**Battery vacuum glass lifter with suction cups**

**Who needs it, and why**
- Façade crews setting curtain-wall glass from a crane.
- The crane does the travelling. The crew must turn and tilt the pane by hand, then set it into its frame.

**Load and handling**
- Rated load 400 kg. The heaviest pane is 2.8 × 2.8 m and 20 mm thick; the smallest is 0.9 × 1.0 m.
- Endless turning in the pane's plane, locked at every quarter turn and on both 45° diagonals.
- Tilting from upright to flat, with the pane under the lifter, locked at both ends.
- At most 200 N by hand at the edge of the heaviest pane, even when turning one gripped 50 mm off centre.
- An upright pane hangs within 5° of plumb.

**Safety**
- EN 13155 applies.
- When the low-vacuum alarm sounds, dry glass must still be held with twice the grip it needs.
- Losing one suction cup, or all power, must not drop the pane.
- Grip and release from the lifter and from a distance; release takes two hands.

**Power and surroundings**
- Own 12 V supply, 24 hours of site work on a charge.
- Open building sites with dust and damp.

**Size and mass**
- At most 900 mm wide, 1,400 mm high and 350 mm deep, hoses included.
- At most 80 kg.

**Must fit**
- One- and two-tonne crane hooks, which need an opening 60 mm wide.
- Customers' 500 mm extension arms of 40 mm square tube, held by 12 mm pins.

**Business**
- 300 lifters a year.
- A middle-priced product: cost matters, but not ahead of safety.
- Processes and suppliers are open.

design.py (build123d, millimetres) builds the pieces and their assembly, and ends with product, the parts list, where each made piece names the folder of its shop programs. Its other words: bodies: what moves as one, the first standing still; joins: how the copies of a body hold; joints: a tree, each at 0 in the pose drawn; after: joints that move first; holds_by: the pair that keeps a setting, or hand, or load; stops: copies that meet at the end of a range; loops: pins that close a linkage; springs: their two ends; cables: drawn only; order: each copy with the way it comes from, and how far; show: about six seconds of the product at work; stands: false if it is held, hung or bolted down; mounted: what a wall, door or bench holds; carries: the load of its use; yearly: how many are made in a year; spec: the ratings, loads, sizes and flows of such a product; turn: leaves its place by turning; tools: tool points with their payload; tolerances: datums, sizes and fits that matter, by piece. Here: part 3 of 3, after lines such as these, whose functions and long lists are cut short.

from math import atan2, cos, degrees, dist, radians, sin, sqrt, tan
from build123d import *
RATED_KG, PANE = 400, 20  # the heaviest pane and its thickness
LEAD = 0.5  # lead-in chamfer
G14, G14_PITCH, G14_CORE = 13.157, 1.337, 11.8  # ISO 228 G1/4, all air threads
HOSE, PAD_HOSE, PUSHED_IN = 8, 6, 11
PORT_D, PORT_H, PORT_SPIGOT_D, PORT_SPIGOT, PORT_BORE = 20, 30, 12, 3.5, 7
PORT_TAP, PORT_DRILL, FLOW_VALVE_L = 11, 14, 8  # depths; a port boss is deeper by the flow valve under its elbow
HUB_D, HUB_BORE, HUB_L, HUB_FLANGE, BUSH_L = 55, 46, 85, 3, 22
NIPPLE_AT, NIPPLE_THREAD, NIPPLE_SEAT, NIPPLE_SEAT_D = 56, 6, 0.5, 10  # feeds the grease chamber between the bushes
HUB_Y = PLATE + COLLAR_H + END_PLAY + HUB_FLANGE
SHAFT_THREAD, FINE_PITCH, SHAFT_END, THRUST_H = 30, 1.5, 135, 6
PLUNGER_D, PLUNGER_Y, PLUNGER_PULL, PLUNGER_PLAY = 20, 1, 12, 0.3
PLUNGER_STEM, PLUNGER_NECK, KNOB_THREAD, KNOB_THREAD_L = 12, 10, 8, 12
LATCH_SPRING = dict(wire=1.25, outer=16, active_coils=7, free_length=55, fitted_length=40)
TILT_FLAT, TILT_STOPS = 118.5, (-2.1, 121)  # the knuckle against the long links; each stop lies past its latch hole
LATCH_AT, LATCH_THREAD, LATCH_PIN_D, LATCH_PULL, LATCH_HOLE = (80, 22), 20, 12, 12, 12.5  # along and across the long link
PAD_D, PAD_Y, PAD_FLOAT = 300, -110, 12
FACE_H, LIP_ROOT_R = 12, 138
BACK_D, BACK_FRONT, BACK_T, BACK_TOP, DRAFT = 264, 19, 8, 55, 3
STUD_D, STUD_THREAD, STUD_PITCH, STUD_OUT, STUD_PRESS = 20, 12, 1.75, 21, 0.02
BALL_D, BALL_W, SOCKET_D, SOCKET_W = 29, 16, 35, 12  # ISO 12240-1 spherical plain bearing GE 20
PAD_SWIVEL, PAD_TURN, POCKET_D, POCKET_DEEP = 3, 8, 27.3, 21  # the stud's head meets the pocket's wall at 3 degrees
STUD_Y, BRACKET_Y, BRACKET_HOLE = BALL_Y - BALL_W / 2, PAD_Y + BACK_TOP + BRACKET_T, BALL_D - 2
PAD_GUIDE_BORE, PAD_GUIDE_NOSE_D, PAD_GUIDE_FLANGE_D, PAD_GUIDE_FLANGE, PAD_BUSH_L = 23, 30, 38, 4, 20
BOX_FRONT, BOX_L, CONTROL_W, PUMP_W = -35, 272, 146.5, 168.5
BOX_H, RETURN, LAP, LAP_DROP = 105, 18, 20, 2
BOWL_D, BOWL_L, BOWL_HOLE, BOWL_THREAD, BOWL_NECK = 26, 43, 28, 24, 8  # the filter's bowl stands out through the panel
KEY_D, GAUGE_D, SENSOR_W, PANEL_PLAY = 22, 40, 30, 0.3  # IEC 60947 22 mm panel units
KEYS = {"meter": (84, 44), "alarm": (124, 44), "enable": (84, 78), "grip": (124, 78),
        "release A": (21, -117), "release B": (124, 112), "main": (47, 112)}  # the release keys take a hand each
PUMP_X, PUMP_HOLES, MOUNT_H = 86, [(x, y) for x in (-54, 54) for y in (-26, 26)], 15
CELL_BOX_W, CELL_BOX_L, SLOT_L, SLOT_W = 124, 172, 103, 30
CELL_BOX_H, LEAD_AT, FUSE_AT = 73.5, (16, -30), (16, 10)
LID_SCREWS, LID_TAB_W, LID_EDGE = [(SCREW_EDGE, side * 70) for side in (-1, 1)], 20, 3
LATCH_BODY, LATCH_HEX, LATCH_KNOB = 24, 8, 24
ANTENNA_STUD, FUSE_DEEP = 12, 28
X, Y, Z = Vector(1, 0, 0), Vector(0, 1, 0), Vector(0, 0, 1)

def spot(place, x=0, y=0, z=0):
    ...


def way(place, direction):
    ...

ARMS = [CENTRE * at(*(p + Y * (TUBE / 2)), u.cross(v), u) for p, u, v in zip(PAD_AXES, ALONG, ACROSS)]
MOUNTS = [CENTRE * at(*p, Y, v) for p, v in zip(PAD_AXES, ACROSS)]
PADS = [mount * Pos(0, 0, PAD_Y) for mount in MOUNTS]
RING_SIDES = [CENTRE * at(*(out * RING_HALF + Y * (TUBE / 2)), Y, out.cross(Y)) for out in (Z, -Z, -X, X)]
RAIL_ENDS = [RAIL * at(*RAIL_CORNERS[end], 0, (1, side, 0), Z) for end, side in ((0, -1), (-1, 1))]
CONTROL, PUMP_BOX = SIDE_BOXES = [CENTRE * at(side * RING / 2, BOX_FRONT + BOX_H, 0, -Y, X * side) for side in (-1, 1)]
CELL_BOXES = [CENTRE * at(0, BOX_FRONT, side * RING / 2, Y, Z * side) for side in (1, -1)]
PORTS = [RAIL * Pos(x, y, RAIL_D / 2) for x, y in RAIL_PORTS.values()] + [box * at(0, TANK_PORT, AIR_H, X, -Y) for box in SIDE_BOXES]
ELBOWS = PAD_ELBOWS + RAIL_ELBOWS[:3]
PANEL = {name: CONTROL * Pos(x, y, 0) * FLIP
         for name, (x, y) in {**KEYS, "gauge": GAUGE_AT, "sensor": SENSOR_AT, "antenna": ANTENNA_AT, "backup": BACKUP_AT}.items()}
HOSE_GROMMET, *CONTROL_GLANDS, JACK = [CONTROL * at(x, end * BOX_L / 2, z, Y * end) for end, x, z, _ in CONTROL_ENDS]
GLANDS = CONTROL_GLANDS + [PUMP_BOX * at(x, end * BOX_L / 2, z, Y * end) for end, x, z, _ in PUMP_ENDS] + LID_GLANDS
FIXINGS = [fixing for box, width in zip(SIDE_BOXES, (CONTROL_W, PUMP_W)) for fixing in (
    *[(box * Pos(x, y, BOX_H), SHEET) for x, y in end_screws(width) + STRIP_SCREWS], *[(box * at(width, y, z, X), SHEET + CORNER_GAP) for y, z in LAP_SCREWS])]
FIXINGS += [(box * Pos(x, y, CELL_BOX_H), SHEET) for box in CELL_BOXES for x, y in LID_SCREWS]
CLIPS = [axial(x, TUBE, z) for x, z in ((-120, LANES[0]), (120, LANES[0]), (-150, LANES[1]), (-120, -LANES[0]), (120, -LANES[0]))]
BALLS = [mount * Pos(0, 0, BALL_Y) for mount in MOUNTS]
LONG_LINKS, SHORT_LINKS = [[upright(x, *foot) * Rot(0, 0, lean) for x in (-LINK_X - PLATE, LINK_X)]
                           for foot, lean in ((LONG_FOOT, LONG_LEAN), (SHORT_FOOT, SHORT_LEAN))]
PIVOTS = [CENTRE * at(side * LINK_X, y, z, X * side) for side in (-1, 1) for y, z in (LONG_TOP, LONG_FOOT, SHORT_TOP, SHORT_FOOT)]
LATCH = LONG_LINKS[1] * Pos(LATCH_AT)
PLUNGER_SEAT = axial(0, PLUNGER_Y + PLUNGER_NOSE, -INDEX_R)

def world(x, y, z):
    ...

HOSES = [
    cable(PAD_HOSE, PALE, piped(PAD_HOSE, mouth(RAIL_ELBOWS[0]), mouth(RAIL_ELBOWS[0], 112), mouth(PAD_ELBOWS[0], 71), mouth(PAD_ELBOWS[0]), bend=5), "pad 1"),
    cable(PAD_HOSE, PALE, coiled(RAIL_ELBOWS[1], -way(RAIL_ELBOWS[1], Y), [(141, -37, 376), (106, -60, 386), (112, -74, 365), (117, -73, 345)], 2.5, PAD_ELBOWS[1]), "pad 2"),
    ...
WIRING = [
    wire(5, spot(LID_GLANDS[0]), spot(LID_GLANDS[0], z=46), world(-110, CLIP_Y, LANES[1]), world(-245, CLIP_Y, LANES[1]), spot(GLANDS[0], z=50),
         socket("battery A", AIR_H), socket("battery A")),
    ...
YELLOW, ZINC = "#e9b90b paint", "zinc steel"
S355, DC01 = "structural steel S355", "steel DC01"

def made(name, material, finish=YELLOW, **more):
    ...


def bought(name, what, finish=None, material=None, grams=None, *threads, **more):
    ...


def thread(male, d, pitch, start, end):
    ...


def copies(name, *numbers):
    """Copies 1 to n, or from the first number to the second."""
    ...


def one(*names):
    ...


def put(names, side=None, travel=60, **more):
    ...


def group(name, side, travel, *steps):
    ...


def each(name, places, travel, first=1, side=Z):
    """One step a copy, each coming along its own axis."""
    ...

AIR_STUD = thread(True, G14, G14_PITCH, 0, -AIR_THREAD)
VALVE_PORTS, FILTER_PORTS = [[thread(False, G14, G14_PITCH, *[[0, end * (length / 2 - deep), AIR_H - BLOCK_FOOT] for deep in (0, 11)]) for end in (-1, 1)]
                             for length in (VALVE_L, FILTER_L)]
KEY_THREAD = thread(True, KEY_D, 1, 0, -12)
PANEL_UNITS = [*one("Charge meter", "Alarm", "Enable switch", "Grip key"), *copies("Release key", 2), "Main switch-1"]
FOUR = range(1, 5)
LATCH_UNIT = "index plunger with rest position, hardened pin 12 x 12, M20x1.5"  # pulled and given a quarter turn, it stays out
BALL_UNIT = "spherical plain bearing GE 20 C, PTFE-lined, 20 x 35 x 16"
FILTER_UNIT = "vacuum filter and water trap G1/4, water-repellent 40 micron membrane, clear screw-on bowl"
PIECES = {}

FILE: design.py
for entry in (
    *[made(name, S355) for name in ("Mast tube", "Mast head", "Mast cap", "Gusset", "Bail", "Long link", "Latch link", "Short link", "Knuckle tube", "Hub",
                                    "Plunger guide", "Plain cheek", "Latch cheek", "Centre plate", "Shaft boss", "Ring tube", "Port tube", "Arm", "Pad guide",
                                    "Rail saddle", "Hand rail")],
    *[made(name, S355) for name in ("Tilt pin", "Tilt stub")],  # their bare journals are greased as the links go on
    *[made(name, "mild steel S235") for name in ("Rail plug", "Port boss")],
    *[made(name, DC01) for name in ("Control box", "Pump box", "Cover strip", "Control cover", "Pump cover", "Remote holster", "Battery box", "Battery shelf", "Battery lid")],
    made("Rotation shaft", "steel C45"),
    *[made(name, "steel C45", ZINC) for name in ("Index plunger", "Thrust washer")],
    made("Hub bush", "phosphor bronze", "bronze"),
    *[made(name, "spring steel", ZINC) for name in ("Latch spring", "Pad spring")],
    made("Pad rubber", "silicone", "#7e7f80 rubber"),
    made("Backplate", "aluminium A356", "aluminium"),
    made("Pad stud", "steel C45", ZINC),
    made("Pad bracket", "mild steel S235", ZINC),
    *[made(name, "foam", "black foam") for name in ("Battery cradle", "Lid pad")],
    made("Relay board", "FR4", "green plastic"),
    bought("Tilt bush", "PTFE-lined flanged bush ISO 3547 20 x 23 x 11.5", "bronze", "bronze", 12),
    bought("Tilt washer", "large washer ISO 7093 10.5 x 30 x 2.5", ZINC, "steel", 12), bought("Tilt screw", "ISO7380 M10x16"),
    bought("Tilt latch", LATCH_UNIT, "blackened steel", "steel", 70, thread(True, LATCH_THREAD, FINE_PITCH, 0, LATCH_BODY)),
    bought("Latch pin", LATCH_UNIT, "#c0201a plastic", "steel", 55), bought("Latch nut", "ISO4035 M20x1.5"),
    bought("Grease nipple", "grease nipple DIN 71412 A M6", ZINC, "steel", 3, thread(True, NIPPLE_THREAD, 1, 0, -4.5)),
    bought("Ball knob", "ball knob DIN 319 E 32 x M8, with steel bush", "#c0201a plastic", "bakelite", 23, thread(False, KNOB_THREAD, 1.25, 0, 15)),
    bought("Tube plug", "ribbed tube plug 70 x 40", "black plastic", "HDPE", 10),
    bought("Shaft nut", "castle nut DIN 937 M30x1.5", ZINC, "steel", 125, thread(False, SHAFT_THREAD, FINE_PITCH, 0, 18)),
    bought("Spring pin", "spring pin ISO 8752 6 x 40", "blackened steel", "spring steel", 6),
    bought("Pad bush", "PTFE-lined wrapped bush ISO 3547 20 x 23 x 20", "bronze", "bronze", 15),
    bought("Port screen", "stainless mesh screen 26 x 2", "blackened steel", "stainless steel 304", 3),  # the mesh is drawn as holes
    bought("Pad ball", BALL_UNIT, "chrome", "steel", 30), bought("Pad socket", BALL_UNIT, ZINC, "steel", 35),
    bought("Bracket screw", "ISO4762 M6x16"), bought("Stud washer", "large washer ISO 7093 13 x 37 x 3", ZINC, "steel", 22), bought("Stud nut", "ISO7040 M12"),
    bought("Flow valve", "screw-in vacuum flow valve G1/4, self-closing, 1.1 mm bleed", "brass", "brass", 6, thread(True, G14, G14_PITCH, 0, -FLOW_VALVE_L)),
    bought("Drain screw", "screw plug DIN 908 G1/4 with captive seal", ZINC, "steel", 12, AIR_STUD),
    bought("Elbow", "swivel elbow G1/4 with union nut for 6 mm hose", "brass", "brass", 20, AIR_STUD),
    bought("Rail tee", "branch tee G1/4 with union nut for 6 mm hose, one leg plugged", "black plastic", "brass", 26, AIR_STUD),
    bought("Feed elbow", "swivel elbow G1/4 with union nut for 8 mm hose", "nickel", "brass", 24, AIR_STUD),
    bought("Tank elbow", "swivel elbow G1/4 with union nut for 8 mm hose", "nickel", "brass", 24, AIR_STUD),
    bought("Hose fitting", "push-in fitting G1/4 for 8 mm hose", "nickel", "brass", 16, AIR_STUD),
    bought("Sensor tee", "push-in run tee G1/4, 8 mm run, two 4 mm branches", "black plastic", "PBT", 26, AIR_STUD),
    bought("Check valve", "push-in check valve G1/4 for 8 mm hose", "nickel", "brass", 40, AIR_STUD),
    bought("Coupler", "self-sealing hose coupler 6 mm", "blackened steel", "steel", 35),
    bought("Release valve", "3/2 vacuum solenoid valve G1/4, latching, two coils of 12 V 4.8 W", "aluminium", "aluminium", 290, *VALVE_PORTS),
    bought("Air filter", FILTER_UNIT, "light grey plastic", "PC", 100, *FILTER_PORTS, thread(False, BOWL_THREAD, FINE_PITCH, 0, BOWL_NECK + 2)),
    bought("Filter bowl", FILTER_UNIT, "clear", "PC", 12, thread(True, BOWL_THREAD, FINE_PITCH, 0, BOWL_NECK)),
    bought("Vacuum pump", "diaphragm vacuum pump 12 V 48 W, 30 L/min, -85 kPa", "dark grey paint", "aluminium", 1600),
    bought("Pump mount", "rubber mount 18 x 15, M6 stud and socket", "black rubber", "rubber", 14, thread(False, 6, 1, 0, 8), thread(True, 6, 1, MOUNT_H, MOUNT_H + 12)),
    bought("Pump washer", "ISO7089 M6"), bought("Pump screw", "ISO7380 M6x10"), bought("Pump nut", "ISO7040 M6"),
    bought("Battery", "sealed lead-acid battery 12 V 7 Ah, 151 x 65 x 94", "black plastic", "ABS", 2100),
    bought("Cover nut", "CLINCH M4"), bought("Cover screw", "ISO7045 M4x6"),
    bought("Board post", "STANDOFF M3x8"), bought("Board screw", "ISO7045 M3x6"),
    bought("Valve post", "STANDOFF M4x25"), bought("Valve screw", "ISO4762 M4x50"),
    bought("Vacuum gauge", "panel vacuum gauge 40 mm, 0 to -100 kPa", "stainless steel", "steel", 70, thread(True, GAUGE_D, 1.5, 0, -20)),
    bought("Gauge nut", "ring nut M40x1.5", "black plastic", "PA6", 3, thread(False, GAUGE_D, 1.5, 0, 5)),
    bought("Vacuum switch", "digital vacuum switch 12 V, two NPN outputs of 80 mA, with panel adapter", "dark grey plastic", "PBT", 45),
    bought("Charge meter", "22 mm panel voltmeter 12 V 0.1 W", "black plastic", "PC", 18, KEY_THREAD),
    bought("Alarm", "22 mm flashing buzzer 12 V 0.25 W, works from 6 V", "#d8341c plastic", "PC", 20, KEY_THREAD),
    bought("Enable switch", "22 mm key switch 24 V 3 A", "black plastic", "PA6", 28, KEY_THREAD),
    bought("Main switch", "22 mm selector switch 24 V 10 A", "black plastic", "PA6", 30, KEY_THREAD),
    bought("Grip key", "22 mm push button, make contact, 24 V 3 A", "#1f9a3c plastic", "PA6", 25, KEY_THREAD),
    bought("Release key", "22 mm push button with full shroud, make contact, 24 V 3 A", "#c0201a plastic", "PA6", 25, KEY_THREAD),
    bought("Backup cell", "snap-in panel drawer with a 9 V 6LR61 alkaline cell", "black plastic", "PA6", 62),
    bought("Panel nut", "panel nut M22x1", "black plastic", "PA6", 2, thread(False, KEY_D, 1, 0, 4)),
    bought("Charge socket", "JACK 5.5x2.1"), bought("Socket nut", "ISO4035 M8x1"),
    bought("Radio receiver", "four-channel radio relay receiver 12 V 0.7 W", "light grey plastic", "ABS", 70),
    bought("Radio screw", "ISO7380 M3x8", YELLOW), bought("Radio nut", "ISO10511 M3"),
    bought("Antenna", "433 MHz puck antenna 46 x 15, M12 stud, with coax", "black plastic", "ABS", 40, thread(True, 12, 1.5, 0, -ANTENNA_STUD)),
    bought("Fuse holder", "panel fuse holder M12 with 5 x 20 fuse T8 A", "black plastic", "PBT", 8, thread(True, 12, 1.5, 0, -10)),
    bought("Bulkhead nut", "ISO4035 M12x1.5"),
    bought("Remote control", "four-key radio handset with sunk keys, 278 mm long, end keys 250 mm apart, made to order", "dark grey plastic", "ABS", 200), bought("Remote magnet", "MAGNET 20x3"),
    bought("Cable gland", "GLAND M12"), bought("Gland nut", "ISO4035 M12x1.5"),
    bought("Grommet", "rubber grommet 8 x 14", "black rubber", "rubber", 1),
    bought("Cable clip", "self-adhesive cable clip 5 mm", "black plastic", "PA6", 1),
):
    PIECES.update(entry)

PAD_BODIES = {
    **{f"stud {n}": [f"{name}-{n}" for name in ("Pad stud", "Pad ball", "Stud washer", "Stud nut")] for n in FOUR},
    **{f"pad {n}": [*[f"{name}-{n}" for name in ("Pad rubber", "Backplate", "Port screen", "Pad socket", "Pad bracket", "Bracket screw", "Elbow")],
                    f"Bracket screw-{n + 4}"] for n in FOUR}}
# Body: its link, and its two pivots among the copies of bush, washer and screw
LINKS = {"long link": ("Long link-1", 1, 2), "short link 1": ("Short link-1", 3, 4), "latch link": ("Latch link-1", 5, 6), "short link 2": ("Short link-2", 7, 8)}
LINK_BODIES = {body: [plate, *copies("Tilt bush", top, foot)] for body, (plate, top, foot) in LINKS.items()}
FRAME = [
    *one("Centre plate", "Rotation shaft", "Shaft boss", "Thrust washer", "Shaft nut", "Spring pin", "Hand rail", "Coupler", "Tank elbow",
         "Control box", "Pump box", "Control cover", "Pump cover", "Relay board", "Release valve", "Air filter", "Sensor tee", "Check valve",
         "Vacuum gauge", "Gauge nut", "Vacuum switch", "Charge socket", "Socket nut", "Radio receiver", "Remote control", "Vacuum pump",
         "Rail tee", "Feed elbow", "Antenna", "Grommet", "Filter bowl", "Backup cell", "Remote holster"),
    *[copy for name in ("Ring tube", "Port tube", "Rail plug", "Cover strip", "Battery box", "Battery lid", "Battery cradle", "Lid pad", "Battery", "Radio screw",
                        "Radio nut", "Remote magnet", "Fuse holder", "Battery shelf", "Drain screw") for copy in copies(name, 2)],
    *[copy for name in ("Arm", "Pad guide", "Pad spring", "Rail saddle", "Board post", "Board screw", "Valve post", "Valve screw", "Pump mount",
                        "Pump washer", "Pump screw", "Pump nut", "Flow valve") for copy in copies(name, 4)],
    *copies("Pad bush", 8), *copies("Port boss", len(PORTS)), *copies("Elbow", 5, len(ELBOWS)), *copies("Cable clip", len(CLIPS)),
    *copies("Hose fitting", 3), *copies("Cable gland", len(GLANDS)), *copies("Gland nut", len(GLANDS)), *copies("Bulkhead nut", 3),
    *copies("Cover nut", len(FIXINGS)), *copies("Cover screw", len(FIXINGS)), *PANEL_UNITS, *copies("Panel nut", len(KEYS)),
]
RING_TUBES = [*copies("Ring tube", 2), *copies("Port tube", 2)]
BOXES = [*one("Control box", "Pump box"), *copies("Battery box", 2)]
NUT_BOXES = [BOXES[0]] * 10 + [BOXES[1]] * 10 + [BOXES[2]] * 2 + [BOXES[3]] * 2
NUT_SHEETS = [sheet for box, strip in zip(BOXES, copies("Cover strip", 2)) for sheet in [box] * 6 + [strip] * 2 + [box] * 2] + NUT_BOXES[20:]
WELDS = [  # MAG, airtight on ring, rail and port bosses; strips, shelves and holster are spot-welded
    *[("Mast tube-1", copy) for copy in (*one("Mast head", "Mast cap", "Gusset"), *copies("Tilt pin", 2))],
    *[("Mast head-1", copy) for copy in ("Mast cap-2", "Gusset-1", "Bail-1")],
    *[("Knuckle tube-1", copy) for copy in one("Hub", "Plunger guide", "Plain cheek", "Latch cheek")],
    *zip(copies("Tilt stub", 4), ["Plain cheek-1"] * 2 + ["Latch cheek-1"] * 2),
    *[("Centre plate-1", copy) for copy in (*one("Rotation shaft", "Shaft boss"), *RING_TUBES)], ("Shaft boss-1", "Rotation shaft-1"),
    *[(a, b) for a in RING_TUBES[:2] for b in RING_TUBES[2:]],
    *[pair for n in FOUR for pair in ((f"Arm-{n}", RING_TUBES[n > 2]), (f"Arm-{n}", f"Pad guide-{n}"), (f"Arm-{n}", f"Rail saddle-{n}"),
                                      (f"Rail saddle-{n}", "Hand rail-1"))],
    *[("Hand rail-1", copy) for copy in (*copies("Rail plug", 2), *copies("Port boss", 5))],
    *zip(copies("Port boss", 6, 7), RING_TUBES[2:]), *zip(BOXES, RING_TUBES[2:] + RING_TUBES[:2]), *zip(copies("Cover strip", 2), BOXES),
    *zip(copies("Battery shelf", 2), BOXES[2:]), ("Remote holster-1", BOXES[1]),
]
PRESSED = [
    *[(bush, plate) for plate, *bushes in LINK_BODIES.values() for bush in bushes], *[(bush, "Hub-1") for bush in copies("Hub bush", 2)],
    *[(plug, "Knuckle tube-1") for plug in copies("Tube plug", 2)], ("Spring pin-1", "Rotation shaft-1"),
    *zip(copies("Pad bush", 8), copies("Pad guide", 4) * 2), *zip(copies("Port screen", 4), copies("Pad rubber", 4)),
    *zip(copies("Pad ball", 4), copies("Pad stud", 4)), *zip(copies("Cover nut", len(FIXINGS)), NUT_SHEETS),
    ("Grommet-1", BOXES[0]),  # sprung into its hole and held by its two lips
    *[(post, "Control box-1") for post in copies("Board post", 4) + copies("Valve post", 4)],
]
GLUED = [*[(magnet, "Remote control-1") for magnet in copies("Remote magnet", 2)],
         *zip(copies("Lid pad", 2), copies("Battery lid", 2)), *zip(copies("Battery cradle", 2), BOXES[2:]),
         *zip(copies("Cable clip", len(CLIPS)), [RING_TUBES[0]] * 3 + [RING_TUBES[1]] * 2)]

MOUTHS = dict(zip(BOXES, [*[box * Pos(CONTROL_W / 2, 0, BOX_H) for box in SIDE_BOXES], *[box * Pos(CELL_BOX_W / 2, 0, CELL_BOX_H) for box in CELL_BOXES]]))


def reach(name, face, box, travel=10):
    """In through the box's opening, across, and onto the inside of that face."""
    inward, opening = way(face, -Z) * travel, MOUTHS[box]
    across = spot(opening) - spot(face) - inward
    return put(name, path=[list(inward), [across.X / 2, 0, across.Z / 2], list(way(opening, Z) * BOX_H)])


def clinched(box):
    return [reach(f"Cover nut-{n}", face, box) for n, (face, owner) in enumerate(zip(FACES, NUT_BOXES), 1) if owner == box]


def linked(body, side, *more):
    plate, *bushes = LINK_BODIES[body]
    return group(body, side, 20, put(plate), put(bushes, -side, 15), *more)


FACES = [face for face, _ in FIXINGS]
ORDER = [
    # The frame's weldment; each box gets its clinch nuts and posts while it still fits under the press
    put("Centre plate-1"), put("Rotation shaft-1", Y, 40), put("Shaft boss-1", -Y, 30),
    *[put(tube, way(side, Y), 60) for tube, side in zip(RING_TUBES, RING_SIDES)],
    *each("Port boss", PORTS[5:], 20, 6), *each("Arm", ARMS, 40, side=X),
    put(copies("Pad guide", 4), -Y, 70), put(copies("Rail saddle", 4), Y, 30),
    *group("control box", -X, 28, put(BOXES[0]), put(copies("Board post", 4) + copies("Valve post", 4), Y, 30), put("Cover strip-1", -Y, 30), *clinched(BOXES[0])),
    *group("pump box", X, 28, put(BOXES[1]), put("Cover strip-2", -Y, 30), *clinched(BOXES[1]), put("Remote holster-1", Y, 20)),
    *[step for n, box in enumerate(BOXES[2:], 1) for step in group(f"battery box {n}", -Y, 90, put(box), *clinched(box), put(f"Battery shelf-{n}", path=[list(way(CELL_BOXES[n - 1], X) * 10), list(Y * 80)]))],
    *group("rail", Y, 60, put("Hand rail-1"), *each("Rail plug", RAIL_ENDS, 20), put(copies("Port boss", 5), -Y, 20)),
    # After the leak test and the coating
    put(copies("Pad bush", 4), -Y, 30), put(copies("Pad bush", 5, 8), Y, 30),
    put("Grommet-1", Z, 8), *each("Cable gland", GLANDS[:4], 12),
    *[reach(f"Gland nut-{n}", gland, BOXES[n // 4]) for n, gland in enumerate(GLANDS[:4], 1)], put(copies("Cable clip", len(CLIPS)), Y, 20),
    # Control box
    put([*PANEL_UNITS, *one("Vacuum gauge", "Vacuum switch", "Antenna", "Backup cell")], Y, 60), put(["Gauge nut-1", "Bulkhead nut-3"], -Y, 110),
    *[reach(f"Panel nut-{n}", PANEL[name], BOXES[0], 40) for n, name in enumerate(KEYS, 1)],
    put("Charge socket-1", -Z, 16), reach("Socket nut-1", JACK, BOXES[0], 14), put("Tank elbow-1", path=[list(-X * 12), list(-Y * 90)]),
    put("Relay board-1", -Y, 110), put(copies("Board screw", 4), -Y, 110),
    *group("air line", -Y, 100, put("Release valve-1"), put("Hose fitting-1", -Z, 12), put("Sensor tee-1", Z, 12),  # their short hose joins valve and filter
           *group("filter", Z, 2 * PUSHED_IN, put(one("Air filter", "Filter bowl")), put("Hose fitting-2", -Z, 12), put("Hose fitting-3", Z, 12))),
    put(copies("Valve screw", 4), -Y, 100),
    *group("control cover", -Y, 40, put("Control cover-1"), put("Radio receiver-1", Y, 20),
           put(copies("Radio screw", 2), -Y, 20), put(copies("Radio nut", 2), Y, 20)),
    # Pump box and batteries
    put("Check valve-1", X, 12),
    *group("pump", -Y, 110, put("Pump cover-1"), put(copies("Pump mount", 4), Y, 20), put(copies("Pump washer", 4), -Y, 10), put(copies("Pump screw", 4), -Y, 20),
           put("Vacuum pump-1", Y, 30), put(copies("Pump nut", 4), Y, 30)),
    put(copies("Battery cradle", 2), Y, 80), put(copies("Battery", 2), Y, 80),
    *[step for n, box in enumerate(CELL_BOXES, 1) for step in (
        {"group": f"lid {n}", "steps": [put(f"Battery lid-{n}"), put(f"Lid pad-{n}", -Y, 30), put([f"Cable gland-{n + 4}", f"Fuse holder-{n}"], Y, 30),
                                        put([f"Gland nut-{n + 4}", f"Bulkhead nut-{n}"], -Y, 30)]},
        put(f"@lid {n}", path=[list(way(box, -X) * (LID_EDGE - LEAD)), list(Y * 35)]))],
    *each("Cover screw", FACES, 12), *group("remote", Y, 20, put("Remote control-1"), put(copies("Remote magnet", 2), -Y, 10)),
    # Pads and hoses
    *each("Drain screw", RAIL_ENDS, 12), put(copies("Flow valve", 4), -Y, 20),
    put([*copies("Elbow", 5, len(ELBOWS)), *one("Rail tee", "Feed elbow")], -Y, 12), put(copies("Pad spring", 4), -Y, 40),
    *[step for n in FOUR for step in group(
        f"pad {n}", -Y, 140, put(f"Backplate-{n}"),
        put(f"Pad rubber-{n}", in_place="poured"),  # pressed and cured onto the backplate in a hot mould
        put(f"Port screen-{n}", -Y, 20), put(f"Elbow-{n}", Y, 20),
        *group(f"stud {n}", Y, 30, put(f"Pad stud-{n}"), put([f"Pad ball-{n}", f"Pad socket-{n}"], Y, 155)),
        put(f"Pad bracket-{n}", Y, 140), put([f"Bracket screw-{n}", f"Bracket screw-{n + 4}"], Y, 90))],

    put(copies("Stud washer", 4), Y, 40), put(copies("Stud nut", 4), Y, 40), put("Coupler-1", -Y, 60),
    # Knuckle
    *group("knuckle", Y, 135, put("Knuckle tube-1"), put(one("Hub", "Plunger guide"), Y, 90),
           *group("plain cheek", -X, 20, put("Plain cheek-1"), put(copies("Tilt stub", 2), -X, 20)),
           *group("latch cheek", X, 20, put("Latch cheek-1"), put(copies("Tilt stub", 3, 4), X, 20)),
           put("Hub bush-1", -Y, 30), put("Hub bush-2", Y, 30), put("Grease nipple-1", Z, 10), put("Tube plug-1", Z, 20), put("Tube plug-2", -Z, 20),
           put("Latch spring-1", -Y, 70), put("Index plunger-1", -Y, 100), put("Ball knob-1", Y, 20)),
    put("Thrust washer-1", Y, 40), put("Shaft nut-1", Y, 40), put("Spring pin-1", Z, 45),
    # The links of one side, the mast into them, then the links of the other side
    *linked("latch link", X, *group("latch", X, 25, put(one("Tilt latch", "Latch pin")), put("Latch nut-1", -X, 40))), *linked("short link 2", X),
    *group("mast", -X, 30, put("Mast tube-1"), put("Mast cap-1", -Z, 20), put("Mast head-1", -Y, 70), put("Mast cap-2", -Y, 20), put("Gusset-1", -Y - Z, 30),
           put("Bail-1", Z, 70), put(copies("Tilt pin", 2), X, 100)),
    *linked("long link", -X), *linked("short link 1", -X),
    *each("Tilt washer", PIVOTS, 10), *each("Tilt screw", PIVOTS, 20),
]

product = {
    "name": "Vacuum glass lifter, four pads, 400 kg",
    "yearly": 300,
    "pieces": PIECES,
    "bodies": {
        "mast": one("Mast tube", "Bail"),
        **LINK_BODIES,
        "latch link": [*LINK_BODIES["latch link"], *one("Tilt latch", "Latch nut")],
        "latch": one("Latch pin"),
        "knuckle": [*one("Knuckle tube", "Hub", "Grease nipple", "Plunger guide", "Plain cheek", "Latch cheek", "Latch spring"), *copies("Tilt stub", 4),
                    *copies("Hub bush", 2), *copies("Tube plug", 2), *[f"{name}-{foot}" for *_, foot in LINKS.values() for name in ("Tilt washer", "Tilt screw")]],
        "plunger": one("Index plunger", "Ball knob"),
        "frame": FRAME,
        **PAD_BODIES,
    },
    "joins": [*[[*pair, kind] for kind, pairs in (("weld", WELDS), ("press", PRESSED), ("glue", GLUED)) for pair in pairs],
              *[[f"Pad rubber-{n}", f"Backplate-{n}", "overmould"] for n in FOUR],
              *[[unit, "Control box-1", "snap"] for unit in one("Vacuum switch", "Backup cell")],
              *[[magnet, "Remote holster-1", "magnet"] for magnet in copies("Remote magnet", 2)]],
    "joints": [
        *[{"name": body, "type": "hinge", "on": "mast", "moves": body, "at": list(spot(PIVOTS[top - 1])), "axis": [1, 0, 0]} for body, (_, top, _) in LINKS.items()],
        {"name": "tilt latch", "type": "slide", "on": "latch link", "moves": "latch", "at": list(spot(LATCH)), "axis": [1, 0, 0], "range": [0, LATCH_PULL],
         "holds_by": one("Latch pin", "Tilt latch")},
        # From the upright to the flat hole the frame turns 79 degrees against the mast, and the mast swings the other 11 on the hook, so the pane hangs level.
        # The heaviest pane asks 175 N m at most, 125 N at its edge, and stays against the flat stop by its own weight
        {"name": "tilt", "type": "hinge", "on": "latch link", "moves": "knuckle", "at": list(spot(LONG_LINKS[1])), "axis": [1, 0, 0], "range": list(TILT_STOPS),
         "after": {"tilt latch": LATCH_PULL}, "holds_by": one("Latch pin", "Latch cheek")},
        {"name": "index", "type": "slide", "on": "knuckle", "moves": "plunger", "at": list(spot(PLUNGER_SEAT)), "axis": [0, 1, 0], "range": [0, PLUNGER_PULL]},
        {"name": "rotation", "type": "hinge", "on": "knuckle", "moves": "frame", "at": list(world(0, HUB_Y + HUB_L / 2, 0)), "axis": [0, 1, 0],
         "after": {"index": PLUNGER_PULL}, "holds_by": ["Index plunger-1", "Centre plate-1"]},
        *[{"name": f"float {n}", "type": "slide", "on": "frame", "moves": f"stud {n}", "at": list(spot(mount)), "axis": [0, 1, 0], "range": [0, PAD_FLOAT]}
          for n, mount in zip(FOUR, MOUNTS)],
        *[{"name": f"swivel {n}", "type": "ball", "on": f"stud {n}", "moves": f"pad {n}", "at": list(spot(ball)), "axis": [0, 1, 0],
           "range": {"tilt": [-PAD_SWIVEL, PAD_SWIVEL], "lean": [-PAD_SWIVEL, PAD_SWIVEL], "turn": [-PAD_TURN, PAD_TURN]}} for n, ball in zip(FOUR, BALLS)],
    ],
    "loops": [{"between": [body, "knuckle"], "at": list(spot(PIVOTS[foot - 1])), "axis": [1, 0, 0]} for body, (*_, foot) in LINKS.items() if body != "latch link"],
    "stops": [
        *[{"joint": "tilt", "at": end, "between": ["Latch link-1", "Short link-2"]} for end in TILT_STOPS],
        {"joint": "tilt latch", "at": 0, "between": one("Latch pin", "Tilt latch")},
        {"joint": "index", "at": 0, "between": one("Ball knob", "Plunger guide")},
        {"joint": "index", "at": PLUNGER_PULL, "between": one("Index plunger", "Plunger guide")},
        *[{"joint": f"float {n}", "at": end, "between": [f"{name}-{n}", f"Pad guide-{n}"]} for n in FOUR for end, name in ((0, "Stud washer"), (PAD_FLOAT, "Pad bracket"))],
    ],
    "springs": [
        {"copy": "Latch spring-1", "from": ["plunger", list(spot(PLUNGER_SEAT))], "to": ["knuckle", list(spot(PLUNGER_SEAT, z=LATCH_SPRING["fitted_length"]))]},
        *[{"copy": f"Pad spring-{n}", "from": [f"pad {n}", list(spot(mount, z=BRACKET_Y))], "to": ["frame", list(spot(mount, z=-PAD_GUIDE_FLANGE))]}
          for n, mount in zip(FOUR, MOUNTS)],
    ],
    "tolerances": {"Pad stud": {"features": [{"at": [(STUD_D + STUD_PRESS) / 2, 0, BALL_W / 2], "size": "h7"}]}},  # the ball's seat, left bare
    "cables": HOSES + WIRING,
    "order": ORDER,
    "show": [
        {"move": {f"float {n}": 8 for n in FOUR}, "seconds": 0.5},
        {"move": {"index": PLUNGER_PULL, **{f"float {n}": 0 for n in FOUR}}, "seconds": 0.5},
        {"move": {"rotation": 270}, "seconds": 2.2},
        {"move": {"index": 0, "tilt latch": LATCH_PULL}, "seconds": 0.5},
        {"move": {"tilt": TILT_FLAT}, "seconds": 1.8},
        {"move": {"tilt latch": 0}, "seconds": 0.5},
    ],
    "tools": [{"on": "Centre plate-1", "at": list(world(0, PAD_Y + FACE_H, 0)), "payload_kg": RATED_KG}],  # midway between the four pads that hold it
    "carries": [{"on": copies("Pad stud", 4), "newtons": 9.81 * RATED_KG}],  # the pane hangs on the pads' faces, and they on these studs
    "stands": False,
    "mounted": ["Bail-1"],  # it swings on a crane hook, and upright leans 4 degrees one way empty and 4 the other with the heaviest pane
    "spec": {"grams": 60000,
             "size": [None, 300, 1243], "volts": 12, "watts": 55,
             "run_hours": 24,  # with the pump running about a fifteenth of the time
             "loads": [*[{"on": f"Backplate-{n}", "newtons": 9.81 * RATED_KG / 4, "way": list(pull), "at": list(spot(PADS[n - 1], z=BACK_FRONT))}
                         for n, pull in ((1, -Z), (4, -Y))],  # a pad's share of the upright and of the flat pane
                       {"on": "Centre plate-1", "newtons": 9.81 * RATED_KG, "way": list(-Z), "at": list(world(0, PAD_Y + FACE_H - PANE / 2, 0))}],  # the whole pane
             # Manifold and reservoir; the 0.85 bar is a vacuum, so it presses from outside
             "flows": [{"of": "air", "bar": 0.85, "in": list(spot(a, z=PORT_H - 10)), "out": list(spot(b, z=PORT_H - 10)), "bore": 5}
                       for a, b in ((PORTS[1], PORTS[4]), (PORTS[2], PORTS[4]), (PORTS[5], PORTS[6]))]},
}
